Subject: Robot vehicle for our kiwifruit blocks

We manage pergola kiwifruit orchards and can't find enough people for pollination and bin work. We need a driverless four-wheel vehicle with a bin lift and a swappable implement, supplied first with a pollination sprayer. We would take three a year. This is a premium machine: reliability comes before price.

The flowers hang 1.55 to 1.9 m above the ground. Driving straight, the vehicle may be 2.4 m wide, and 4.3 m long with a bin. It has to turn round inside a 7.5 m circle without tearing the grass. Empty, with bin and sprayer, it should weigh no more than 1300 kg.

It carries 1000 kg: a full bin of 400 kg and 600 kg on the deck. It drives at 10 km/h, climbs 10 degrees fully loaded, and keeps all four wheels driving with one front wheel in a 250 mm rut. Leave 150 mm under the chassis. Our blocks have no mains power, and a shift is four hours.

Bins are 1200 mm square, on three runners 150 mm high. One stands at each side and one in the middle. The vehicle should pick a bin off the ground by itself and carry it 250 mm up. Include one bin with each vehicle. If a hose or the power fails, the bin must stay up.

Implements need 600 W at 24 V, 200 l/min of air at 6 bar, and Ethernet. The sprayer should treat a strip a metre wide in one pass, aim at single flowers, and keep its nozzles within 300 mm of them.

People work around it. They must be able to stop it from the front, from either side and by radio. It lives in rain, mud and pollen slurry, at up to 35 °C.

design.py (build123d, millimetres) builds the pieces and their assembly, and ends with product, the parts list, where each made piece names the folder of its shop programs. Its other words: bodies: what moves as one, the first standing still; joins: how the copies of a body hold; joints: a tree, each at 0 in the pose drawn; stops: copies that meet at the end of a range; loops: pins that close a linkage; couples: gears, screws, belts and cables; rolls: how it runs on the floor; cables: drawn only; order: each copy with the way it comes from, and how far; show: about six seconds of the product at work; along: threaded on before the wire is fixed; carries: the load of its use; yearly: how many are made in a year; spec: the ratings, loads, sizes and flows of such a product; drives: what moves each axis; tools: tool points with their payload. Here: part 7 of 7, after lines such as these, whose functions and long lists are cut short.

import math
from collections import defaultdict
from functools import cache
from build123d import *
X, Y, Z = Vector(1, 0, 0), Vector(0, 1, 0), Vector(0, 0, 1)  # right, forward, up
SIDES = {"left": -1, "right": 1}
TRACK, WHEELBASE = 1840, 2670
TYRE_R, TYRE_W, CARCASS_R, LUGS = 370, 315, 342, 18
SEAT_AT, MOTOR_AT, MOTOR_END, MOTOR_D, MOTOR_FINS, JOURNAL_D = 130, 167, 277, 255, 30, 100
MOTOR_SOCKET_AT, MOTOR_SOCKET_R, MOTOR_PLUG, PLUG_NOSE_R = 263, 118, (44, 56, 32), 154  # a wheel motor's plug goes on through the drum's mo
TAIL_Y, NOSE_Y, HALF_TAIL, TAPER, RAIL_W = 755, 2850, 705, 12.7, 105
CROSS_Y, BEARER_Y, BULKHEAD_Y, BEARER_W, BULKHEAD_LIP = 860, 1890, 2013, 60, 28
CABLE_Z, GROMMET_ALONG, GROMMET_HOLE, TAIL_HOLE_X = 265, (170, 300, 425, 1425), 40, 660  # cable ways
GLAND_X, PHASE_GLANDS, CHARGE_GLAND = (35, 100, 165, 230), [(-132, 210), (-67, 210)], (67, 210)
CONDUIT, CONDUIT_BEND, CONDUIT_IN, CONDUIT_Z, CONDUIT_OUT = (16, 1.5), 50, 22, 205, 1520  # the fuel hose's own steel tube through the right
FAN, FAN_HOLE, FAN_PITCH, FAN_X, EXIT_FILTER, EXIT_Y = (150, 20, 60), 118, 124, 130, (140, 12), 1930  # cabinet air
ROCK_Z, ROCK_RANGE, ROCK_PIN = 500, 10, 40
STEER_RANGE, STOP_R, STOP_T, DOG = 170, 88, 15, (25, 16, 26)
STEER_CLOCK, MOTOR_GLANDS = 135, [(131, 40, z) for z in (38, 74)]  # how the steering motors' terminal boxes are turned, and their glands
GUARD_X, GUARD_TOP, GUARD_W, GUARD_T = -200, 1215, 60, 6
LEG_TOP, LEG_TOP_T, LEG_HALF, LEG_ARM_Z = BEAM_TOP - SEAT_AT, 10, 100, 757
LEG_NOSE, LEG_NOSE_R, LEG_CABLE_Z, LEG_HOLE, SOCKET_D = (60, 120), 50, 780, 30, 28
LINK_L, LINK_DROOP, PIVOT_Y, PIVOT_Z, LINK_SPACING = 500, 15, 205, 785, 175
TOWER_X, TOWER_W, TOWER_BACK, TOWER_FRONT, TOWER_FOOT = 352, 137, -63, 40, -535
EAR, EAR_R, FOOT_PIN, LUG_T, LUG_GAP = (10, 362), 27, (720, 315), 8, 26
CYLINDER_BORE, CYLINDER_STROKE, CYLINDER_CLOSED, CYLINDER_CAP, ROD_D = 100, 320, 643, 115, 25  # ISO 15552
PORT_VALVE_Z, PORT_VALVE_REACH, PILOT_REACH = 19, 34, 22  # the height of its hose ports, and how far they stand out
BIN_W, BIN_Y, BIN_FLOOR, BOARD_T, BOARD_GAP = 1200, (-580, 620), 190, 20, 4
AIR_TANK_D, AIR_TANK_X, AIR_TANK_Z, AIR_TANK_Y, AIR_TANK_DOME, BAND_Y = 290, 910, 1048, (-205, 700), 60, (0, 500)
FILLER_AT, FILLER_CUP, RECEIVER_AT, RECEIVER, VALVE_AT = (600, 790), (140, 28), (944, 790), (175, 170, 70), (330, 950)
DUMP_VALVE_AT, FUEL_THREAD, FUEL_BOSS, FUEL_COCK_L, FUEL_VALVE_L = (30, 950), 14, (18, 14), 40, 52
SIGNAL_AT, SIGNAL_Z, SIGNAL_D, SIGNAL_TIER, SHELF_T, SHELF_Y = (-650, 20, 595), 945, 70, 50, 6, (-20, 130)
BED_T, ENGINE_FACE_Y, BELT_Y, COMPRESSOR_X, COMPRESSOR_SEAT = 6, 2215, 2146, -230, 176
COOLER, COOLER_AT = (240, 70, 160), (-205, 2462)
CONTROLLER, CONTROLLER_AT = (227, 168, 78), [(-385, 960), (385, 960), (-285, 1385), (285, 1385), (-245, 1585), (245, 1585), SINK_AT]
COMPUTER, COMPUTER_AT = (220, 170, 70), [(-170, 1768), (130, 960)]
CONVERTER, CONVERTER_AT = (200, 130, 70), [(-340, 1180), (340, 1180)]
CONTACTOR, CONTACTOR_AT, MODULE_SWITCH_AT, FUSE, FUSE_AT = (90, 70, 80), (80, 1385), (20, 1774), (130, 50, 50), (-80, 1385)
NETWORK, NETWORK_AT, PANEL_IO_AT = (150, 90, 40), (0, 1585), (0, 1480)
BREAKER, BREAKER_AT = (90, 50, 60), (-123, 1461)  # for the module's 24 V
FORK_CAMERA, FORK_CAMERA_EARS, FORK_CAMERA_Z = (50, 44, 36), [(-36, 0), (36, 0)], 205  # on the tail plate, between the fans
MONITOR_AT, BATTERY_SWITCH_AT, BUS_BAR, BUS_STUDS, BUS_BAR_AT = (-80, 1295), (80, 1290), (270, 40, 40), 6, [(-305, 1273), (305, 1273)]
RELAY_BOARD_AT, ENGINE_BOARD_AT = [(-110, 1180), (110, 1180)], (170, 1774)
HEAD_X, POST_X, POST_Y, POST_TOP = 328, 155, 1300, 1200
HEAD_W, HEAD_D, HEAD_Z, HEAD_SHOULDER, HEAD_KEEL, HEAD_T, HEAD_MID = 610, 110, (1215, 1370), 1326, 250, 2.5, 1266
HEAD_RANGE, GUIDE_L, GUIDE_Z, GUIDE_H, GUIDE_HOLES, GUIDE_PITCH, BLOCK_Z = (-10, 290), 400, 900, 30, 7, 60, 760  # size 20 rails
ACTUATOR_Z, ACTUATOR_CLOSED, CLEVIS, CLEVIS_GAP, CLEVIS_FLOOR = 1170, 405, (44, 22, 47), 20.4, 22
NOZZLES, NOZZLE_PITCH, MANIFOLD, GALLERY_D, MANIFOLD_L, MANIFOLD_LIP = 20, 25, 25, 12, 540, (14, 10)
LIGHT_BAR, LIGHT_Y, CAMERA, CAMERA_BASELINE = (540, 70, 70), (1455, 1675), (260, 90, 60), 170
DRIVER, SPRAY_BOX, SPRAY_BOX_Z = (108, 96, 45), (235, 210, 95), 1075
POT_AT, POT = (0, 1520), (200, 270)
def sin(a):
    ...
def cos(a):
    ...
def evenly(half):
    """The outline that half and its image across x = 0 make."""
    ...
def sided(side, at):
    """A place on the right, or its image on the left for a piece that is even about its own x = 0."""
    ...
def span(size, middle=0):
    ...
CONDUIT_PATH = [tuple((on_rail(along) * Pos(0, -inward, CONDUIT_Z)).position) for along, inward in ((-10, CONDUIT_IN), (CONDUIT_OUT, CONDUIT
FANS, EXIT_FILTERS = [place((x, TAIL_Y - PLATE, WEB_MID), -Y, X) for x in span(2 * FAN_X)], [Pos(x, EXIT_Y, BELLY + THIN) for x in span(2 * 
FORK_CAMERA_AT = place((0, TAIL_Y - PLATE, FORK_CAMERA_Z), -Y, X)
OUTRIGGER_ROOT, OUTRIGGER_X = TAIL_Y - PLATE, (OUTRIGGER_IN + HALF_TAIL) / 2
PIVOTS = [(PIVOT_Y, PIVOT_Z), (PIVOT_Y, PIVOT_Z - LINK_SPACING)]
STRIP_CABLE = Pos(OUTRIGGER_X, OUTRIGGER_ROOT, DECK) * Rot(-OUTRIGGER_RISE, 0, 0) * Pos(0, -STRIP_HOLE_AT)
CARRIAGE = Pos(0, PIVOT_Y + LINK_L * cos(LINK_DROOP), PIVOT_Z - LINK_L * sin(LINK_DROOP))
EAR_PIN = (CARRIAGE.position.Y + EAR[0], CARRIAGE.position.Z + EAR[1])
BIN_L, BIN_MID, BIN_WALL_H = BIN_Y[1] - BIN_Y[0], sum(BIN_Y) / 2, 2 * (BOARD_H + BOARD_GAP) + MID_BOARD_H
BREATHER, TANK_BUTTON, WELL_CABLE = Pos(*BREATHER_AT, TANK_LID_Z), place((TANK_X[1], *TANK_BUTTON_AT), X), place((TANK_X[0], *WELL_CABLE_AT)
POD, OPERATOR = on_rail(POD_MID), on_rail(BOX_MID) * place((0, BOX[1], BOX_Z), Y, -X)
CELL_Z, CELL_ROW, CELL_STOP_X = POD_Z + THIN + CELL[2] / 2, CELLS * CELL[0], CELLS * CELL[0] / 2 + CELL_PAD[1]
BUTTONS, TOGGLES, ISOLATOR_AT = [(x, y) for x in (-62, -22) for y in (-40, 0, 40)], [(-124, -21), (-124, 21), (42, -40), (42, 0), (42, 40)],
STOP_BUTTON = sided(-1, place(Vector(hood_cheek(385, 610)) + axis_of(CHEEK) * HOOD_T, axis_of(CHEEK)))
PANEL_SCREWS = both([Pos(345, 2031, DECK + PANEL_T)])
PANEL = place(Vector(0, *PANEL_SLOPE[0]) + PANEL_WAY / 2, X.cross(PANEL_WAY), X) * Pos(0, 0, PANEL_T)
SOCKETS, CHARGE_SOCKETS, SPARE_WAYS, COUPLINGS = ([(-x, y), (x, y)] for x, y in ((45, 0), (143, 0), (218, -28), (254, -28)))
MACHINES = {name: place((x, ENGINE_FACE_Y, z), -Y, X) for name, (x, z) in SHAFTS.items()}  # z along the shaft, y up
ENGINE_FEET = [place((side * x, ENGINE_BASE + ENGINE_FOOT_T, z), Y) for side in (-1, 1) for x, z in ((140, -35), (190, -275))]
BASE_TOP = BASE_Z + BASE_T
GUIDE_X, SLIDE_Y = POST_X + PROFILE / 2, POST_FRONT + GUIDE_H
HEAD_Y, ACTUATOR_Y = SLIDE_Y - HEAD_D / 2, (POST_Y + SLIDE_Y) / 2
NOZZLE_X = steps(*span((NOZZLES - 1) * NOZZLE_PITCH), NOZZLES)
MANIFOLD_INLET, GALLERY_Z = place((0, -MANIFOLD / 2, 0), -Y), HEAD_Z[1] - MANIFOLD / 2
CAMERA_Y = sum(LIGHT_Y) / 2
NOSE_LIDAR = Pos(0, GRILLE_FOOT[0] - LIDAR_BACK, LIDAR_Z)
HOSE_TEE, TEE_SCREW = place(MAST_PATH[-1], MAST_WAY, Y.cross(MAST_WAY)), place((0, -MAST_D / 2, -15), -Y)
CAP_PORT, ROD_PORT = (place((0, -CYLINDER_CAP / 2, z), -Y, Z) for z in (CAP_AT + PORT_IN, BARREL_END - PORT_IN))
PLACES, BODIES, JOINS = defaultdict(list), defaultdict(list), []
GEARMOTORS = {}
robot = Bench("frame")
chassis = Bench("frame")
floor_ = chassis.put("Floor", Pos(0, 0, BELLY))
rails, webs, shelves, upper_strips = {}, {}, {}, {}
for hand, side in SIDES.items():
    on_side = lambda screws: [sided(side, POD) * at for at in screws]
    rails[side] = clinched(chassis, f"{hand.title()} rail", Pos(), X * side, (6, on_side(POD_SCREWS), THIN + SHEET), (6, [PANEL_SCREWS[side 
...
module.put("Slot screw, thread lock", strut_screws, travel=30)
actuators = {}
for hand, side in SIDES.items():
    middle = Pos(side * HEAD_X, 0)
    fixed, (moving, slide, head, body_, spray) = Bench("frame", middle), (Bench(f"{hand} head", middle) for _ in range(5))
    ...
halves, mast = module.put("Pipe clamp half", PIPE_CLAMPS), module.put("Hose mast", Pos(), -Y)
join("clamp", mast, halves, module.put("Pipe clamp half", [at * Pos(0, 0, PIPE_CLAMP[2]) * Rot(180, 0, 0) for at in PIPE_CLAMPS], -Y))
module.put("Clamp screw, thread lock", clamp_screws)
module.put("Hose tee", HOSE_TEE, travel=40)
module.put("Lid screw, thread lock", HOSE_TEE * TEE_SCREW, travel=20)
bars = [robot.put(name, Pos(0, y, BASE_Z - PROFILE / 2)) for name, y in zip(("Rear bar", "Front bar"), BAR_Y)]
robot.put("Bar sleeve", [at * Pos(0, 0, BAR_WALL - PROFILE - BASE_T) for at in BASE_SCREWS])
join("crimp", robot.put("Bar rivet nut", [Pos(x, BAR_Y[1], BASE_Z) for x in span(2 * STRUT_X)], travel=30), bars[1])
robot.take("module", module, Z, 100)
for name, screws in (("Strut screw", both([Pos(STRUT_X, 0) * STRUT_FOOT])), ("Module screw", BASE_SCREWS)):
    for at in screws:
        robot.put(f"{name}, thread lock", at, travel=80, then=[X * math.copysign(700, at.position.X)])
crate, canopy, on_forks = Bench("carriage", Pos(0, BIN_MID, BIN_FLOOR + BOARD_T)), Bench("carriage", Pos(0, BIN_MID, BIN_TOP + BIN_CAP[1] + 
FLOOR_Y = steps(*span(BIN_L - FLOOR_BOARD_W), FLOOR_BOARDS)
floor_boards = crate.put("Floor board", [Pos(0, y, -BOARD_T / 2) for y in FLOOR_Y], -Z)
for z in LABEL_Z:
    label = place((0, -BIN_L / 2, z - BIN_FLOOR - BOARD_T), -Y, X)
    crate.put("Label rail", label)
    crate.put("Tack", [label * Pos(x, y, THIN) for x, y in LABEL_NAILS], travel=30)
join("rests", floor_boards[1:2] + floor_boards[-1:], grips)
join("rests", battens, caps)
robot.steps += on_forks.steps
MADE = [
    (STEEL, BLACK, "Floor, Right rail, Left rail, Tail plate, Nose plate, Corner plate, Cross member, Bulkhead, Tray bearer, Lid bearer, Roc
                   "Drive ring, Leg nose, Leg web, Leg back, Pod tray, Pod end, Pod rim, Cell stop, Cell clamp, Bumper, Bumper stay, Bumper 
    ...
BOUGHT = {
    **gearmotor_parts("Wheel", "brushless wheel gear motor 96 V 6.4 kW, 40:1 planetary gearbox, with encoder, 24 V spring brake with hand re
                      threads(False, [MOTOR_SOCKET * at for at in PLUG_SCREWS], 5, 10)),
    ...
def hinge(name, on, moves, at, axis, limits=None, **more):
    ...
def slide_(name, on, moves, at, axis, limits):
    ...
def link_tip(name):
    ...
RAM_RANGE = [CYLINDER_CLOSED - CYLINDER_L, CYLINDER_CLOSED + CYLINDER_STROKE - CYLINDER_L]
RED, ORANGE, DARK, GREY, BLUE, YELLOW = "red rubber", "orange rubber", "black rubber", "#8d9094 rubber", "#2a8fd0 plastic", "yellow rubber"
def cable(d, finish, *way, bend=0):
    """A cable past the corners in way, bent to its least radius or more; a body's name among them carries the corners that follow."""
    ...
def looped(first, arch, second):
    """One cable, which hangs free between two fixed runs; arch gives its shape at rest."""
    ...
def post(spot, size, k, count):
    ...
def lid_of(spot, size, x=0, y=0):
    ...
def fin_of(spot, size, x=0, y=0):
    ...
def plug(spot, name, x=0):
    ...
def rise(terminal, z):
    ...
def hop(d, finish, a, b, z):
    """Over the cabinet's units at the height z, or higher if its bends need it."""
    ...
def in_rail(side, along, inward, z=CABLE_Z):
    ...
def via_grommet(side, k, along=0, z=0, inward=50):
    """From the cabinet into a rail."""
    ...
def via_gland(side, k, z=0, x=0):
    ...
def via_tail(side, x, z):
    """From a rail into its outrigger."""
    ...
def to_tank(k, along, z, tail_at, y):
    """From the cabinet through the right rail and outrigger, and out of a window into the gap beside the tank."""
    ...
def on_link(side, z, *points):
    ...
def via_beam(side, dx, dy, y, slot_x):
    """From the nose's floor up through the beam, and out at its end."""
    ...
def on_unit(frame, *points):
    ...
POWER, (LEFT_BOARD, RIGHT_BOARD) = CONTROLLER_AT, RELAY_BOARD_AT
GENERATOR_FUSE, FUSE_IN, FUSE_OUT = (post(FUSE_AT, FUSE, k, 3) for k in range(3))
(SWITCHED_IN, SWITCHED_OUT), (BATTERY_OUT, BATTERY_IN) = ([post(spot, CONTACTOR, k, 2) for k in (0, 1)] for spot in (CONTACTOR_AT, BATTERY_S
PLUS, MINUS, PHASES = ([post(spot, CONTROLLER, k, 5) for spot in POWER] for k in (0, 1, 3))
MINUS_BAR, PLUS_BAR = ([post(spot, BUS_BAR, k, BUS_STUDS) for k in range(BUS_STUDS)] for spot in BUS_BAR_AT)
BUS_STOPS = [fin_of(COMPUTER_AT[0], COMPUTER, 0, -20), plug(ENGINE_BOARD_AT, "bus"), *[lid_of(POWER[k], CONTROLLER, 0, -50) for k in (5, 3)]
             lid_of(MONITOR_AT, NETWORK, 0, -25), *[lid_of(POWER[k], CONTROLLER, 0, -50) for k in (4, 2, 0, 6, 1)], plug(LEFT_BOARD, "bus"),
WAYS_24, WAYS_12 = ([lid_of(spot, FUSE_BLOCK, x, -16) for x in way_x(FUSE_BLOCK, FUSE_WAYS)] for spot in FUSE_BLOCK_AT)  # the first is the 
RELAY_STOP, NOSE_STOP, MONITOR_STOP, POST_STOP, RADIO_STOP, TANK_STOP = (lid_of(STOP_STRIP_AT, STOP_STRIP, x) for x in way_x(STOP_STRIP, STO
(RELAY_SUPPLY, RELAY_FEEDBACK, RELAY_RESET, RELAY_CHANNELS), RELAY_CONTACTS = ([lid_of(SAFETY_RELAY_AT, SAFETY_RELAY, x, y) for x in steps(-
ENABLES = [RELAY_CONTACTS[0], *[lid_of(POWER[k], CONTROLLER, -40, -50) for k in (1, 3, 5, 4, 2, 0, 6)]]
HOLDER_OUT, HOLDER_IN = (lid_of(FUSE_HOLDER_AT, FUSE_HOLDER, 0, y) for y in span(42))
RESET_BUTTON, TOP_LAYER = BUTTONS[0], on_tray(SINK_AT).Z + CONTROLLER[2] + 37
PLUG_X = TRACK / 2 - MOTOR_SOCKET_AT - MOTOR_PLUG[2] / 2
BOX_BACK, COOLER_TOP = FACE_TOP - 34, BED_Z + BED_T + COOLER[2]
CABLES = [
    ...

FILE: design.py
    *[hop(12, RED, a, b, 312) for a, b in ((BATTERY_OUT, FUSE_IN), (FUSE_OUT, SWITCHED_IN), (SWITCHED_OUT, PLUS_BAR[0]), (GENERATOR_FUSE, PLUS[6]))],
    *[hop(12, RED, PLUS_BAR[stud], PLUS[k], 308) for k, stud in enumerate((1, 4, 2, 3, 1, 5))],
    *[hop(12, DARK, MINUS_BAR[stud], MINUS[k], 324) for k, stud in enumerate((1, 4, 1, 4, 2, 5, 3))],
    *[hop(6, finish, source, fin_of(spot, CONVERTER, x), 290) for spot, stud, branch in zip(CONVERTER_AT, (2, 5), (-16, 16)) for finish, source, x in ((RED, lid_of(FUSE_AT, FUSE, branch, -14), -20), (DARK, MINUS_BAR[stud], 20))],
    # Charge sockets: plus, minus and pilot, and a link from the first socket to the second
    *[cable(d, finish, *rise(source, 300), (CHARGE_GLAND[0] + x, 1700, 300), *[(CHARGE_GLAND[0] + x, y, CHARGE_GLAND[1] + z) for y in (BULKHEAD_Y - 70, BULKHEAD_Y + 85)], (CHARGE_SOCKETS[1][0] + x, 2170, 300),
            *on_unit(PANEL, (CHARGE_SOCKETS[1][0] + x, z, -90), (CHARGE_SOCKETS[1][0] + x, z, -34)))
      for d, finish, source, x, z in ((6, RED, lid_of(FUSE_AT, FUSE, 0, -14), 4, -3), (6, DARK, MINUS_BAR[0], -4, -3), (4, GREY, lid_of(MONITOR_AT, NETWORK, 15, 25), 0, 4))],
    cable(10, DARK, *on_unit(PANEL, *evenly([(CHARGE_SOCKETS[1][0], 10, -34), (CHARGE_SOCKETS[1][0], 10, -66)]))),
    # Battery monitor: fused supply, contactor coil, stop contacts, and the cells' taps and thermistors; each tap has a 1 A fuse in its lug
    hop(6, RED, BATTERY_IN, HOLDER_IN, 285),
    *[hop(4, finish, lid_of(MONITOR_AT, NETWORK, x, 25), end, 284) for finish, x, end in ((RED, 45, HOLDER_OUT), (DARK, -45, MINUS_BAR[3]), (DARK, 30, lid_of(BATTERY_SWITCH_AT, CONTACTOR, 0, -15)), (YELLOW, 0, MONITOR_STOP))],
    *[cable(5, GREY, *rise(lid_of(MONITOR_AT, NETWORK, 30 * side, -25), 296), *via_grommet(side, 2, 0, 10), *on_unit(sided(side, POD), (side * 500, 60, CABLE_Z + 10), (side * 500, 238, CELL_Z), (side * 400, 238, CELL_Z), (side * 366, 228, CELL_Z - side * 32)))
      for side in (-1, 1)],
    # 24 V, 12 V, CAN and Ethernet
    *[hop(12, DARK, fin_of(spot, CONVERTER, 60), ways[0], 294) for spot, ways in zip(CONVERTER_AT, (WAYS_24, WAYS_12))],
    *[hop(d, DARK, way, end, 286) for way, (d, end) in zip(WAYS_24[2:], ((8, plug(LEFT_BOARD, "supply")), (8, plug(RIGHT_BOARD, "supply")), (6, lid_of(PANEL_IO_AT, NETWORK, -30, -20)), (4, plug(RIGHT_BOARD, "bus", 3)), (4, RELAY_SUPPLY)))],
    cable(4, DARK, *rise(WAYS_24[7], 276), (FAN_X - 30, 1046, 276), *on_unit(FANS[1], (0, 11, -140), (0, 11, -FAN[2]))),
    cable(4, DARK, *on_unit(FANS[1], (-11, 11, -FAN[2]), (-11, 11, -FAN[2] - 22)), *on_unit(FANS[0], (11, 11, -FAN[2] - 22), (11, 11, -FAN[2]))),
    *[hop(6, DARK, way, end, 282) for way, end in zip(WAYS_12[1:], (*[fin_of(spot, COMPUTER, 60, 48) for spot in COMPUTER_AT], lid_of(NETWORK_AT, NETWORK, 40, -20), plug(ENGINE_BOARD_AT, "supply")))],
    *[hop(6, "#6a3d9a rubber", a, b, 336) for a, b in zip(BUS_STOPS, BUS_STOPS[1:])],
    *[hop(6, BLUE, fin_of(spot, COMPUTER, 20, 48), lid_of(NETWORK_AT, NETWORK, x, -20), 344) for spot, x in zip(COMPUTER_AT, (-30, -10))],
    hop(12, DARK, WAYS_24[0], post(BREAKER_AT, BREAKER, 0, 2), 334),
    hop(12, DARK, post(BREAKER_AT, BREAKER, 1, 2), post(MODULE_SWITCH_AT, CONTACTOR, 0, 2), 334),
    *[hop(5, DARK, plug(RIGHT_BOARD, "outputs", x), lid_of(switch, CONTACTOR, 0, -15), 285) for x, switch in ((8, CONTACTOR_AT), (13, MODULE_SWITCH_AT))],
    *[hop(5, DARK, plug(RIGHT_BOARD, "outputs", 5 * k - 13), lid_of(POWER[k], CONTROLLER, 60, -20), z) for k, z in enumerate((328, 276, 276, 276))],  # brakes
    # Stop circuit: the safety relay's channels, its contacts (two cores to each board's stop loop), its feedback loop and its reset; then the three buttons
    hop(6, YELLOW, RELAY_STOP, RELAY_CHANNELS, 276),
    *[hop(4, YELLOW, a, b, 296) for a, b in zip(ENABLES, ENABLES[1:])],
    *[hop(6, YELLOW, contact, plug(spot, "stop"), z) for contact, spot, z in zip(RELAY_CONTACTS[1:], (LEFT_BOARD, RIGHT_BOARD, ENGINE_BOARD_AT), (276, 276, 328))],
    *[hop(4, YELLOW, a, b, 302) for a, b in ((RELAY_FEEDBACK, lid_of(CONTACTOR_AT, CONTACTOR, -15, -15)), (lid_of(CONTACTOR_AT, CONTACTOR, 15, -15), lid_of(MODULE_SWITCH_AT, CONTACTOR, 15, -15)))],
    cable(4, YELLOW, *rise(RELAY_RESET, 290), *via_grommet(1, 1, -10, 2, 70), in_rail(1, 178, 70, CABLE_Z), *on_unit(OPERATOR, (-17, -3, -100), (RESET_BUTTON[0] + 5, RESET_BUTTON[1], -60), (RESET_BUTTON[0] + 5, RESET_BUTTON[1], BOX_BACK))),
    cable(6, YELLOW, *rise(NOSE_STOP, 296), (100, 1850, 296), *via_gland(1, 1, 6), (0, 2500, 300), (0, 2780, 300), (-60, 2860, 400), *on_unit(STOP_BUTTON, (0, 0, -90), (0, 0, -34))),
    cable(6, YELLOW, *rise(TANK_STOP, 290), *to_tank(2, 0, 0, (22, -3), 252), (712, 252, 590), (712, 100, 590), (712, -60, 700), *on_unit(WELL_CABLE, (0, 0, 35), (0, 0, -270)), *on_unit(TANK_BUTTON, (0, 0, -62), (0, 0, -34))),
    cable(6, YELLOW, *rise(POST_STOP, 290), *via_grommet(-1, 1, 0, 9, 70), in_rail(-1, 90, 50, 292), *via_tail(-1, 4, 21), *on_unit(sided(-1, STRIP_CABLE), (-3.2, 2, -45), (-3.2, -3, 70)), STOP_POST_FOOT * Pos(0, 0, -40), LEFT_STATION * Pos(0, 0, -10)),
    # Radio: stop contacts through one gland, 24 V and CAN through the other
    *[cable(6, finish, *rise(source, 290), *to_tank(2, along, -9, tail_at, y), (712, y, 570), (712, 100, z), (712, -273, z + 30),
            *on_unit(RECEIVER_SEAT, (x, -RECEIVER[1] / 2 - 58, RECEIVER[2] - 22), (x, -RECEIVER[1] / 2 - 30, RECEIVER[2] - 22)))
      for finish, source, along, tail_at, y, z, x in ((YELLOW, RADIO_STOP, -4, (14, 16), 262, 570, -20), (DARK, plug(RIGHT_BOARD, "bus", 3), 4, (20, 7), 272, 580, 20))],
    # Generator, engine and compressor
    *[cable(12, ORANGE, *rise(post(POWER[6], CONTROLLER, 2 + k, 5), TOP_LAYER), (x, 1700, TOP_LAYER), (x, 1880, 270), (x, BULKHEAD_Y - 60, z), (x, BULKHEAD_Y + 100, z), (-190 + 18 * (k - 1), 2290, 215), (-190 + 18 * (k - 1), 2354, 300), (-190 + 18 * (k - 1), 2354, 414))
      for k, (x, z) in enumerate((PHASE_GLANDS[0], (-GLAND_X[1], CABLE_Z), PHASE_GLANDS[1]))],
    cable(14, DARK, *rise(plug(ENGINE_BOARD_AT, "outputs"), 300), *via_gland(-1, 0, -3), (-40, 2250, 300), (-115, 2398, 320), (-115, 2398, 520), (57, 2398, 520)),
    cable(5, GREY, *rise(plug(ENGINE_BOARD_AT, "inputs"), 316), (150, 1850, 316), *via_gland(-1, 0, 7), (-40, 2250, 318), (-97, 2398, 340), (-97, 2398, 500), (62, 2398, 500)),  # speed, oil and pressure sensors
    cable(5, DARK, (55, 2398, 545), (-140, 2398, 545), (-140, 2410, 745), (COMPRESSOR_X + 20, 2410, 745), (COMPRESSOR_X + 20, 2385, 745)),  # unloader valve
    cable(4, DARK, (55, 2415, 535), (-45, 2415, 535), (-45, COOLER_AT[1], 535), (COOLER_AT[0] + COOLER[0] / 2, COOLER_AT[1], 535)),  # aftercooler fan
    cable(5, "#7bb661 rubber", MACHINES["Engine"] * ENGINE_FEET[2] * Pos(0, 0, -35), (290, 2200, 378), (290, 2110, 383), (385, 2090, 383), (385, 2031, 375), PANEL_SCREWS[1] * Pos(4, 0, 2)),  # bonds the engine past its rubber mounts
    cable(5, DARK, *rise(plug(ENGINE_BOARD_AT, "outputs", -8), 290), (380, 1250, 290), *via_grommet(1, 2, 10, 0, 35), in_rail(1, 90, 35, 250), *via_tail(1, 17, -14), (680, 640, 250), (716, 630, 250),
          *on_unit(FUEL_VALVE, (66, 0, 60), (66, 0, 19), (44, 0, 19))),
    # Operator's panel, lamps and air valves
    cable(10, GREY, *rise(lid_of(PANEL_IO_AT, NETWORK, 0, -20), 332), (30, 1290, 332), (330, 1120, 290), *via_grommet(1, 1, 0, 8, 55), in_rail(1, 188, 55, 268), *on_unit(OPERATOR, (-7, 0, -90), (*BUTTONS[4], -60), (*BUTTONS[4], BOX_BACK))),
    *[cable(3, GREY, *on_unit(OPERATOR, (*BUTTONS[4], BOX_BACK), (*BUTTONS[4], -45), (*spot, -45), (*spot, BOX_BACK))) for spot in BUTTONS + TOGGLES if spot != BUTTONS[4]],
    cable(6, DARK, *rise(plug(LEFT_BOARD, "outputs"), 290), *to_tank(2, -10, 0, (3, 21), 345), (712, 345, 880), *on_unit(VALVE, (15, 35, 8))),
    cable(5, DARK, *on_unit(VALVE, (-15, 35, 8), (-15, 65, 8)), *on_unit(DUMP_VALVE, (32, 65, 8), (32, 35, 8))),
    cable(6, DARK, *rise(lid_of(PANEL_IO_AT, NETWORK, -45, 20), 290), (-120, 1200, 290), *via_grommet(-1, 1), in_rail(-1, 90, 60, 285), *via_tail(-1, -10, 20), *on_unit(sided(-1, STRIP_CABLE), (3.2, 2, -45), (3.2, -3, 70)),
          (*SIGNAL_AT[:2], 555), (*SIGNAL_AT[:2], SIGNAL_Z)),

    # Fork camera, lidars and module sockets
    cable(5, DARK, FORK_CAMERA_AT * Pos(0, 0, -10), (0, 843, FORK_CAMERA_Z), (100, 843, 290), (100, 912, 290), fin_of(COMPUTER_AT[1], COMPUTER, -30, -48)),
    cable(6, BLUE, *rise(lid_of(NETWORK_AT, NETWORK, 10, 20), 290), *via_gland(1, 1, -4, -5), (15, 2500, 250), (15, 2790, 250), (10, 2825, 315), (0, 2900, 355), *on_unit(NOSE_LIDAR, (0, -90, 17), (0, -36, 17))),
    cable(6, DARK, *rise(lid_of(NETWORK_AT, NETWORK, 30, 20), 290), *via_gland(1, 1, -4, 5), *via_beam(1, -15, -12, -26, 742), (742, WHEELBASE - 26, 1000), (738, WHEELBASE - 40, 1100), (800, WHEELBASE - 40, 1235), (840, WHEELBASE, 1235), (889, WHEELBASE, 1235)),
    *[cable(d, finish, *rise(source, 322), *via_gland(1, 0, z), (x, 2190, 330), *on_unit(PANEL, (x, 0, -62), (x, 0, -34)))
      for d, finish, source, z, (x, _) in ((6, BLUE, lid_of(NETWORK_AT, NETWORK, -10, 20), 7, SOCKETS[0]), (12, DARK, post(MODULE_SWITCH_AT, CONTACTOR, 1, 2), -3, SOCKETS[1]))],
    # Fuel and air
    cable(8, DARK, FUEL_VALVE * Pos(0, 0, FUEL_VALVE_L), FUEL_VALVE * Pos(0, 0, FUEL_VALVE_L + 48), (700, 640, 228), in_rail(1, -40, CONDUIT_IN, CONDUIT_Z), CONDUIT_PATH[1], in_rail(1, CONDUIT_OUT, RAIL_W + 90, CONDUIT_Z),
          (40, 2400, 200), (-30, 2562, 200), (-30, 2562, 800), (-30, 2490, 800), (100, 2490, 800), bend=CONDUIT_BEND),
    cable(12, "stainless steel", (COMPRESSOR_X, 2380, 915), (COMPRESSOR_X, COOLER_AT[1], 915), (-295, COOLER_AT[1], 680), (-295, COOLER_AT[1], COOLER_TOP)),  # braided PTFE hose, 260 C
    cable(10, BLUE, (-140, COOLER_AT[1], COOLER_TOP - COOLER[2]), (-140, COOLER_AT[1], 345), (60, 2300, 345), *via_grommet(1, 3, 6, 6, 70), in_rail(1, 1300, 45, 320), in_rail(1, 120, 45, 320), *via_tail(1, -17, 8), (650, 310, 335), (712, 295, 345),
          (712, 295, 640), (712, 90, 780), (712, -70, 850), (695, -70, 930), (695, -70, AIR_TANK_Z), (AIR_TANK_X - AIR_TANK_D / 2, -70, AIR_TANK_Z)),
    cable(10, BLUE, (AIR_TANK_X - AIR_TANK_D / 2, DUMP_VALVE_AT[0], AIR_TANK_Z), *on_unit(DUMP_VALVE, (0, DUMP_VALVE_AT[1] - AIR_TANK_Z, 24), (0, -35, 24))),
    cable(10, BLUE, DUMP_VALVE * Pos(42, 0, 24), VALVE * Pos(-42, 0, 24)),
    cable(8, BLUE, *on_unit(DUMP_VALVE, (18, 35, 8), (18, 110, 8)), (712, 110, 783), (712, 315, 645), (712, 315, 345), (660, 330, 335), *via_tail(1, -10, 19)[::-1], in_rail(1, 120, 60, 320), in_rail(1, 1300, 60, 320),
          *via_grommet(1, 3, -7, 7, 70)[::-1], (200, 2160, 305), *on_unit(PANEL * Pos(COUPLINGS[1]), (0, 0, -85), (0, 0, -34))),
    cable(8, BLUE, *on_unit(PANEL * Pos(COUPLINGS[1]), (0, 0, -50), (-50, 0, -85)), *on_unit(PANEL * Pos(COUPLINGS[0]), (0, 0, -85), (0, 0, -34))),  # teed off to the second coupling
]
PORT_HOSES = [on_unit(CAP_PORT, (PORT_VALVE_REACH, 0, PORT_VALVE_Z), (PORT_VALVE_REACH + 35, 0, PORT_VALVE_Z), (PORT_VALVE_REACH + 90, 0, 70)), on_unit(ROD_PORT, (0, 0, 0), (20, 0, 70))]
for k, (hose, y) in enumerate(zip(PORT_HOSES, (300, 322))):  # both ends of the lift cylinders: the hoses follow the upper link, and so keep their length over the stroke
    ports, x = {side: [BARRELS[side] * at for at in hose] for side in (-1, 1)}, 14 * k - 20
    CABLES += [cable(8, BLUE, *on_unit(VALVE, (y - VALVE_AT[0], -35, 24), (y - VALVE_AT[0], -80, 24)), (700, y - 180, 1000 - 14 * k), (OUTRIGGER_X + x, y - 180, 975 - 14 * k), (OUTRIGGER_X + x, y - 180, 845),
                     "upper right link", *on_link(1, PIVOT_Z, (x, 50, 42), (x, LINK_L - 40, 56)), "carriage", *on_unit(CARRIAGE, (OUTRIGGER_X + x, 75 + 14 * k, 55), (470, 75 + 14 * k, 55)),
                     "right barrel", (430, 835, 720 - 50 * k), *ports[1][::-1], bend=45),
               cable(8, BLUE, "right barrel", *ports[1], "left barrel", *ports[-1][::-1])]
for hand, side in SIDES.items():
    k, head, middle = side > 0, f"{hand} head", Pos(side * HEAD_X, 0)
    out, motor = lambda x, y, z: (side * x, y, z), Pos(side * TRACK / 2, WHEELBASE, LEG_TOP + MOTOR_AT) * Rot(0, 0, 90 - 90 * side + STEER_CLOCK)
    CABLES += [
        cable(20, DARK, PHASES[k] + Z * 8, in_rail(side, GROMMET_ALONG[0], 230), in_rail(side, GROMMET_ALONG[0], 40), *via_tail(side, 0, -4), out(PLUG_X, 340, 275), out(PLUG_X, 245, TYRE_R), out(PLUG_X, PLUG_NOSE_R, TYRE_R)),
        # The front motor's cable hangs in a free loop of corrugated conduit, 1050 long, from the beam's slot to the leg's grommet, which passes under the beam.
        # Near full lock the loop stays on its own side of the beam, lying on the rub bar, and needs 450 of that length
        looped(cable(20, DARK, PHASES[2 + k] + Z * 8, out(300, 1540, 295), out(GLAND_X[3], 1820, 295), *via_gland(side, 3), out(200, 2250, CABLE_Z), *via_beam(side, 8, -10 * side, -28 * side, 765), out(765, WHEELBASE - 28 * side, 1030)),
               [["beam", list(out(TRACK / 2 + x, WHEELBASE, z)), [side * cos(dip), 0, -sin(dip)]] for x, z, dip in ((0, GUARD_TOP - 30, 0), (120, GUARD_TOP - 65, 35))],
               cable(20, DARK, f"{hand} leg", *[out(x, WHEELBASE, z) for x, z in ((TRACK / 2 + LEG_NOSE[1] + 5, LEG_CABLE_Z), (740, LEG_CABLE_Z), (675, 700), (PLUG_X, 610), (PLUG_X, TYRE_R + PLUG_NOSE_R))], bend=65)),
        cable(16, DARK, PHASES[4 + k] + Z * 6, out(GLAND_X[2], 1850, 280), *via_gland(side, 2), out(150, 2250, CABLE_Z), *via_beam(side, -6, 13 * side, 28 * side, 750), out(750, WHEELBASE + 28 * side, 965), *on_unit(motor * Pos(MOTOR_GLANDS[0]), (0, 65, 0), (0, 22, 0))),
        cable(6, DARK, "beam", *on_unit(motor * Pos(MOTOR_GLANDS[1]), (0, 22, 0), (0, 45, 0), (0, 45, 46)), *on_unit(motor, (60, 40, 120), (31.6, 21.1, 120))),  # encoder
        # The check valve's pilot hose is teed off the lowering hose, and runs up the barrel
        cable(4, BLUE, f"{hand} barrel", *on_unit(BARRELS[side] * CAP_PORT, (0, PILOT_REACH, PORT_VALVE_Z), (0, 40, PORT_VALVE_Z), (70, 30, 6)), *on_unit(BARRELS[side] * ROD_PORT, (2, 30, 6), (2, 0, 6))),
        # Reed switches: their lead follows the lower link
        cable(4, GREY, *rise(plug(LEFT_BOARD, "inputs", 4 + 8 * side), 290), *via_grommet(side, 1, 11, 0, 85), in_rail(side, 90, 75, 240), *via_tail(side, -14, -18), out(648, 300, 340), *on_unit(sided(side, STRIP_CABLE), (0, 6, -35), (0, 3, 50)),
              out(OUTRIGGER_X, 160, 560), out(OUTRIGGER_X, 160, 650), f"lower {hand} link", *on_link(side, PIVOTS[1][1], (0, 30, 38), (0, LINK_L - 40, 50)),
              "carriage", *on_unit(CARRIAGE, out(OUTRIGGER_X, 60, 52 - LINK_SPACING), out(450, 60, 52 - LINK_SPACING)), f"{hand} barrel", *on_unit(BARRELS[side], (side * 85, -100, 360), (0, -100, 300), (0, -CYLINDER_BORE / 2 - 3.5, 300))),
        # Module: each head's leads hang in loops that shorten as it rises, behind the controller or in the free bays beside the actuator
        cable(12 if k else 6, DARK, *on_unit(PANEL, (SOCKETS[k][0], 0, 32), (SOCKETS[k][0], 0, 110)), (135 + 8 * side, 1680, 440), (135 + 8 * side, 1440, 440), (100 + 8 * side, 1330, 560), (100 + 8 * side, 1230, 620),
              (HEAD_X + 20 * side, 1230, 800), (HEAD_X + 20 * side, 1230, SPRAY_BOX_Z - SPRAY_BOX[1] / 2)),
        cable(6, GREY, *on_unit(HOSE_TEE, (side * 45, 0, 26), (side * 90, 0, 26)), out(170, 1180, 1130), head, out(170, 1180, 800), out(HEAD_X - 70, 1180, 800), out(HEAD_X - 70, 1180, 1196),
              out(HEAD_X - 70, HEAD_Y - 25, 1196), out(HEAD_X - 70, HEAD_Y - 25, 1270), *on_unit(middle, (0, HEAD_Y - 48, 1320), (0, HEAD_Y - 48, GALLERY_Z), (0, HEAD_Y - 29, GALLERY_Z)), bend=19),
        *[cable(d, GREY, *([middle * Pos(x, POST_Y - SPRAY_BOX[2] * (y < POST_Y), 1160)] if k else
                           [(HEAD_X - 80 + 14 * n, 1225, SPRAY_BOX_Z - SPRAY_BOX[1] / 2), (HEAD_X - 80 + 14 * n, 1225, 880), (150, 1240 - 14 * n, 880), (40, 1240 - 14 * n, 1160), (x - HEAD_X, 1240 - 14 * n, 1160)]),
                middle * Pos(x, y, 1160), head, *on_unit(middle, (x, y, 810), *ends), bend=35)
          for n, (d, x, y, ends) in enumerate(((10, 45, 1160, [(-30, 1160, 810), (-30, 1160, 1240), (-30, SLIDE_Y - HEAD_D - DRIVER[2], 1240)]),
                                               (6, -100, ACTUATOR_Y, [(-38, ACTUATOR_Y, 810), (-38, ACTUATOR_Y, ACTUATOR_Z - 154)]),
                                               (10, 104, ACTUATOR_Y, [(32, ACTUATOR_Y, 810), (32, ACTUATOR_Y, 920), (90, 1420, 920), (170, CAMERA_Y, 1000), (250, CAMERA_Y, 1040), (340, CAMERA_Y, 1060), (340, CAMERA_Y, 1125),
                                                                      (CAMERA[0] / 2, CAMERA_Y, 1125)])))],
        *[cable(5, DARK, head, *on_unit(middle, (0, CAMERA_Y + end * CAMERA[1] / 2, 1135), (0, CAMERA_Y + end * (LIGHT_Y[1] - CAMERA_Y - LIGHT_BAR[1] / 2), 1135))) for end in (-1, 1)],
        *[cable(6, DARK, head, *on_unit(middle, (5 * end, SLIDE_Y - HEAD_D, HEAD_MID + 4), (5 * end, HEAD_Y, HEAD_MID + 4), (60 * end, HEAD_Y, 1307), (NOZZLE_X[-1] * end, HEAD_Y, 1307))) for end in (-1, 1)],
    ]
CABLES += [
    cable(8, BLUE, *on_unit(PANEL * Pos(COUPLINGS[0]), (0, 0, 36), (0, 0, 120)), (-145, 1700, 520), (-25, 1640, 790), (-25, POT_AT[1], 790), (-25, POT_AT[1], BASE_TOP + POT[1] + 18)),
    cable(12, GREY, (0, POT_AT[1], BASE_TOP + POT[1] + 18), (0, POT_AT[1], 900), (0, 1400, 1135), *on_unit(HOSE_TEE, (0, 55, 26), (0, 16, 26)), bend=100),
    cable(12, DARK, "carriage", *evenly([(BIN_W / 2 - 5, BIN_Y[0] - 6, 535), (270, BIN_Y[0] - 7, 452)]), bend=600),  # rope handle of the bin
]
product = {
    "name": "Kiwifruit orchard robot vehicle with bin lift and pollination module",
    "yearly": 3,
    "pieces": {**{name: {"folder": name.lower().replace(" ", "_"), "material": material, "finish": finish} for material, finish, names in MADE for name in names.split(", ")}, **BOUGHT},
    "bodies": {"frame": [], **BODIES},  # the bin goes with the carriage, though the last 20 mm of the stroke set it down and free the forks

    "joins": JOINS,
    # The link and cylinder hinges take their range from the cylinders' stroke, and so name none
    "joints": [
        hinge("axle rock", "frame", "beam", (0, WHEELBASE, ROCK_Z), Y, (-ROCK_RANGE, ROCK_RANGE)),
        *[hinge(f"{hand} steering", "beam", f"{hand} leg", (side * TRACK / 2, WHEELBASE, LEG_TOP), Z, (-STEER_RANGE, STEER_RANGE)) for hand, side in SIDES.items()],
        *[hinge(f"front {hand} wheel", f"{hand} leg", f"front {hand} wheel", (side * TRACK / 2, WHEELBASE, TYRE_R), -X) for hand, side in SIDES.items()],
        *[hinge(f"rear {hand} wheel", "frame", f"rear {hand} wheel", (side * TRACK / 2, 0, TYRE_R), -X) for hand, side in SIDES.items()],
        *[hinge(name, "frame", name, (side * OUTRIGGER_X, PIVOT_Y, z), X) for name, (side, z) in LINKS.items()],
        hinge("carriage", "upper left link", "carriage", link_tip("upper left link"), X),
        *[hinge(f"{hand} cylinder foot", "frame", f"{hand} rod", (side * TOWER_X, *FOOT_PIN), X) for hand, side in SIDES.items()],
        *[slide_(f"{hand} lift cylinder", f"{hand} rod", f"{hand} barrel", (side * TOWER_X, *FOOT_PIN), RAM_WAY, RAM_RANGE) for hand, side in SIDES.items()],
        *[slide_(f"{hand} head lift", "frame", f"{hand} head", (side * HEAD_X, SLIDE_Y, BLOCK_Z), Z, HEAD_RANGE) for hand, side in SIDES.items()],
        *[hinge(name.lower(), "frame", name.lower(), at.position, Y) for name, at in (MACHINES | {"Idler": IDLER}).items()],
    ],
    "loops": [*[{"between": [name, "carriage"], "at": link_tip(name), "axis": list(X)} for name in list(LINKS)[1:]],
              *[{"between": [f"{hand} barrel", "carriage"], "at": [side * TOWER_X, *EAR_PIN], "axis": list(X)} for hand, side in SIDES.items()]],
    "couples": [{"follows": name.lower(), "drive": "engine", "between": [pulleys[name], pulleys["Engine"]], "belt": "Timing belt-1"} for name in ("Generator", "Compressor", "Idler")],
    "stops": [*[{"joint": "axle rock", "at": side * ROCK_RANGE, "between": [beam_strips[0], buffer]} for side, buffer in zip((-1, 1), buffers)],
              *[{"joint": f"{hand} steering", "at": end, "between": steering_dogs[side] + steering_stops[side]} for hand, side in SIDES.items() for end in (-STEER_RANGE, STEER_RANGE)]],
    "drives": [
        *[{"joint": name, "by": GEARMOTORS[name], "rated": 825, "peak": 1500, "speed": 440, "brake": True} for name in tyres],
        *[{"joint": f"{hand} steering", "by": GEARMOTORS[f"{hand} steering"], "rated": 470, "peak": 900, "speed": 270} for hand in SIDES],
        *[{"joint": f"{hand} lift cylinder", "by": rams[hand][::-1], "rated": 4700, "peak": 4700, "speed": 80, "brake": True} for hand in SIDES],
        *[{"joint": f"{hand} head lift", "by": actuators[hand], "rated": 750, "peak": 750, "speed": 25, "brake": True} for hand in SIDES],
        {"joint": "engine", "by": ["Engine-1", "Engine shaft-1"], "rated": 44, "peak": 48, "speed": 21600},
    ],
    "tools": [{"on": floor_boards[2], "at": [0, BIN_MID + FLOOR_Y[2], BIN_FLOOR + BOARD_T], "payload_kg": 340}],  # with the bin, 400 kg
    "rolls": {"along": list(Y), "wheels": [[name, tyre] for name, tyre in tyres.items()]},
    "carries": [{"on": floor_boards, "newtons": 3350}, {"on": rails[-1] + rails[1], "newtons": 5100}],  # with bin and module, 1000 kg
    "cables": CABLES,
    "order": robot.steps,
    "show": [
        {"move": {"left lift cylinder": 120, "engine": 720}, "seconds": 1.2},
        {"move": {"roll": 900, "left head lift": 260, "right head lift": 150, "engine": 1440}, "seconds": 1.4},
        {"move": {"roll": 1800, "left head lift": 90, "right head lift": 280, "engine": 2160}, "seconds": 1.4},
        {"move": {"left steering": 40, "right steering": 28, "left head lift": 0, "right head lift": 0}, "seconds": 1},
        {"move": {"left steering": 0, "right steering": 0, "left lift cylinder": -39}, "seconds": 1.2},
    ],
    "spec": {"grams": 1002000, "volts": 96, "run_hours": 4,
             "flows": [{"of": "petrol", "bar": 0.05, "in": list((FILLER * Pos(0, 0, 5)).position), "out": list((FUEL_VALVE * Pos(0, 0, FUEL_VALVE_L - 3)).position), "bore": 3},
                       *[{"of": "water", "bar": 4, "in": [x, HEAD_Y - MANIFOLD, GALLERY_Z], "out": [x + MANIFOLD_L / 2 - 20, HEAD_Y, GALLERY_Z], "bore": 2.5} for x in span(2 * HEAD_X)]]},
}
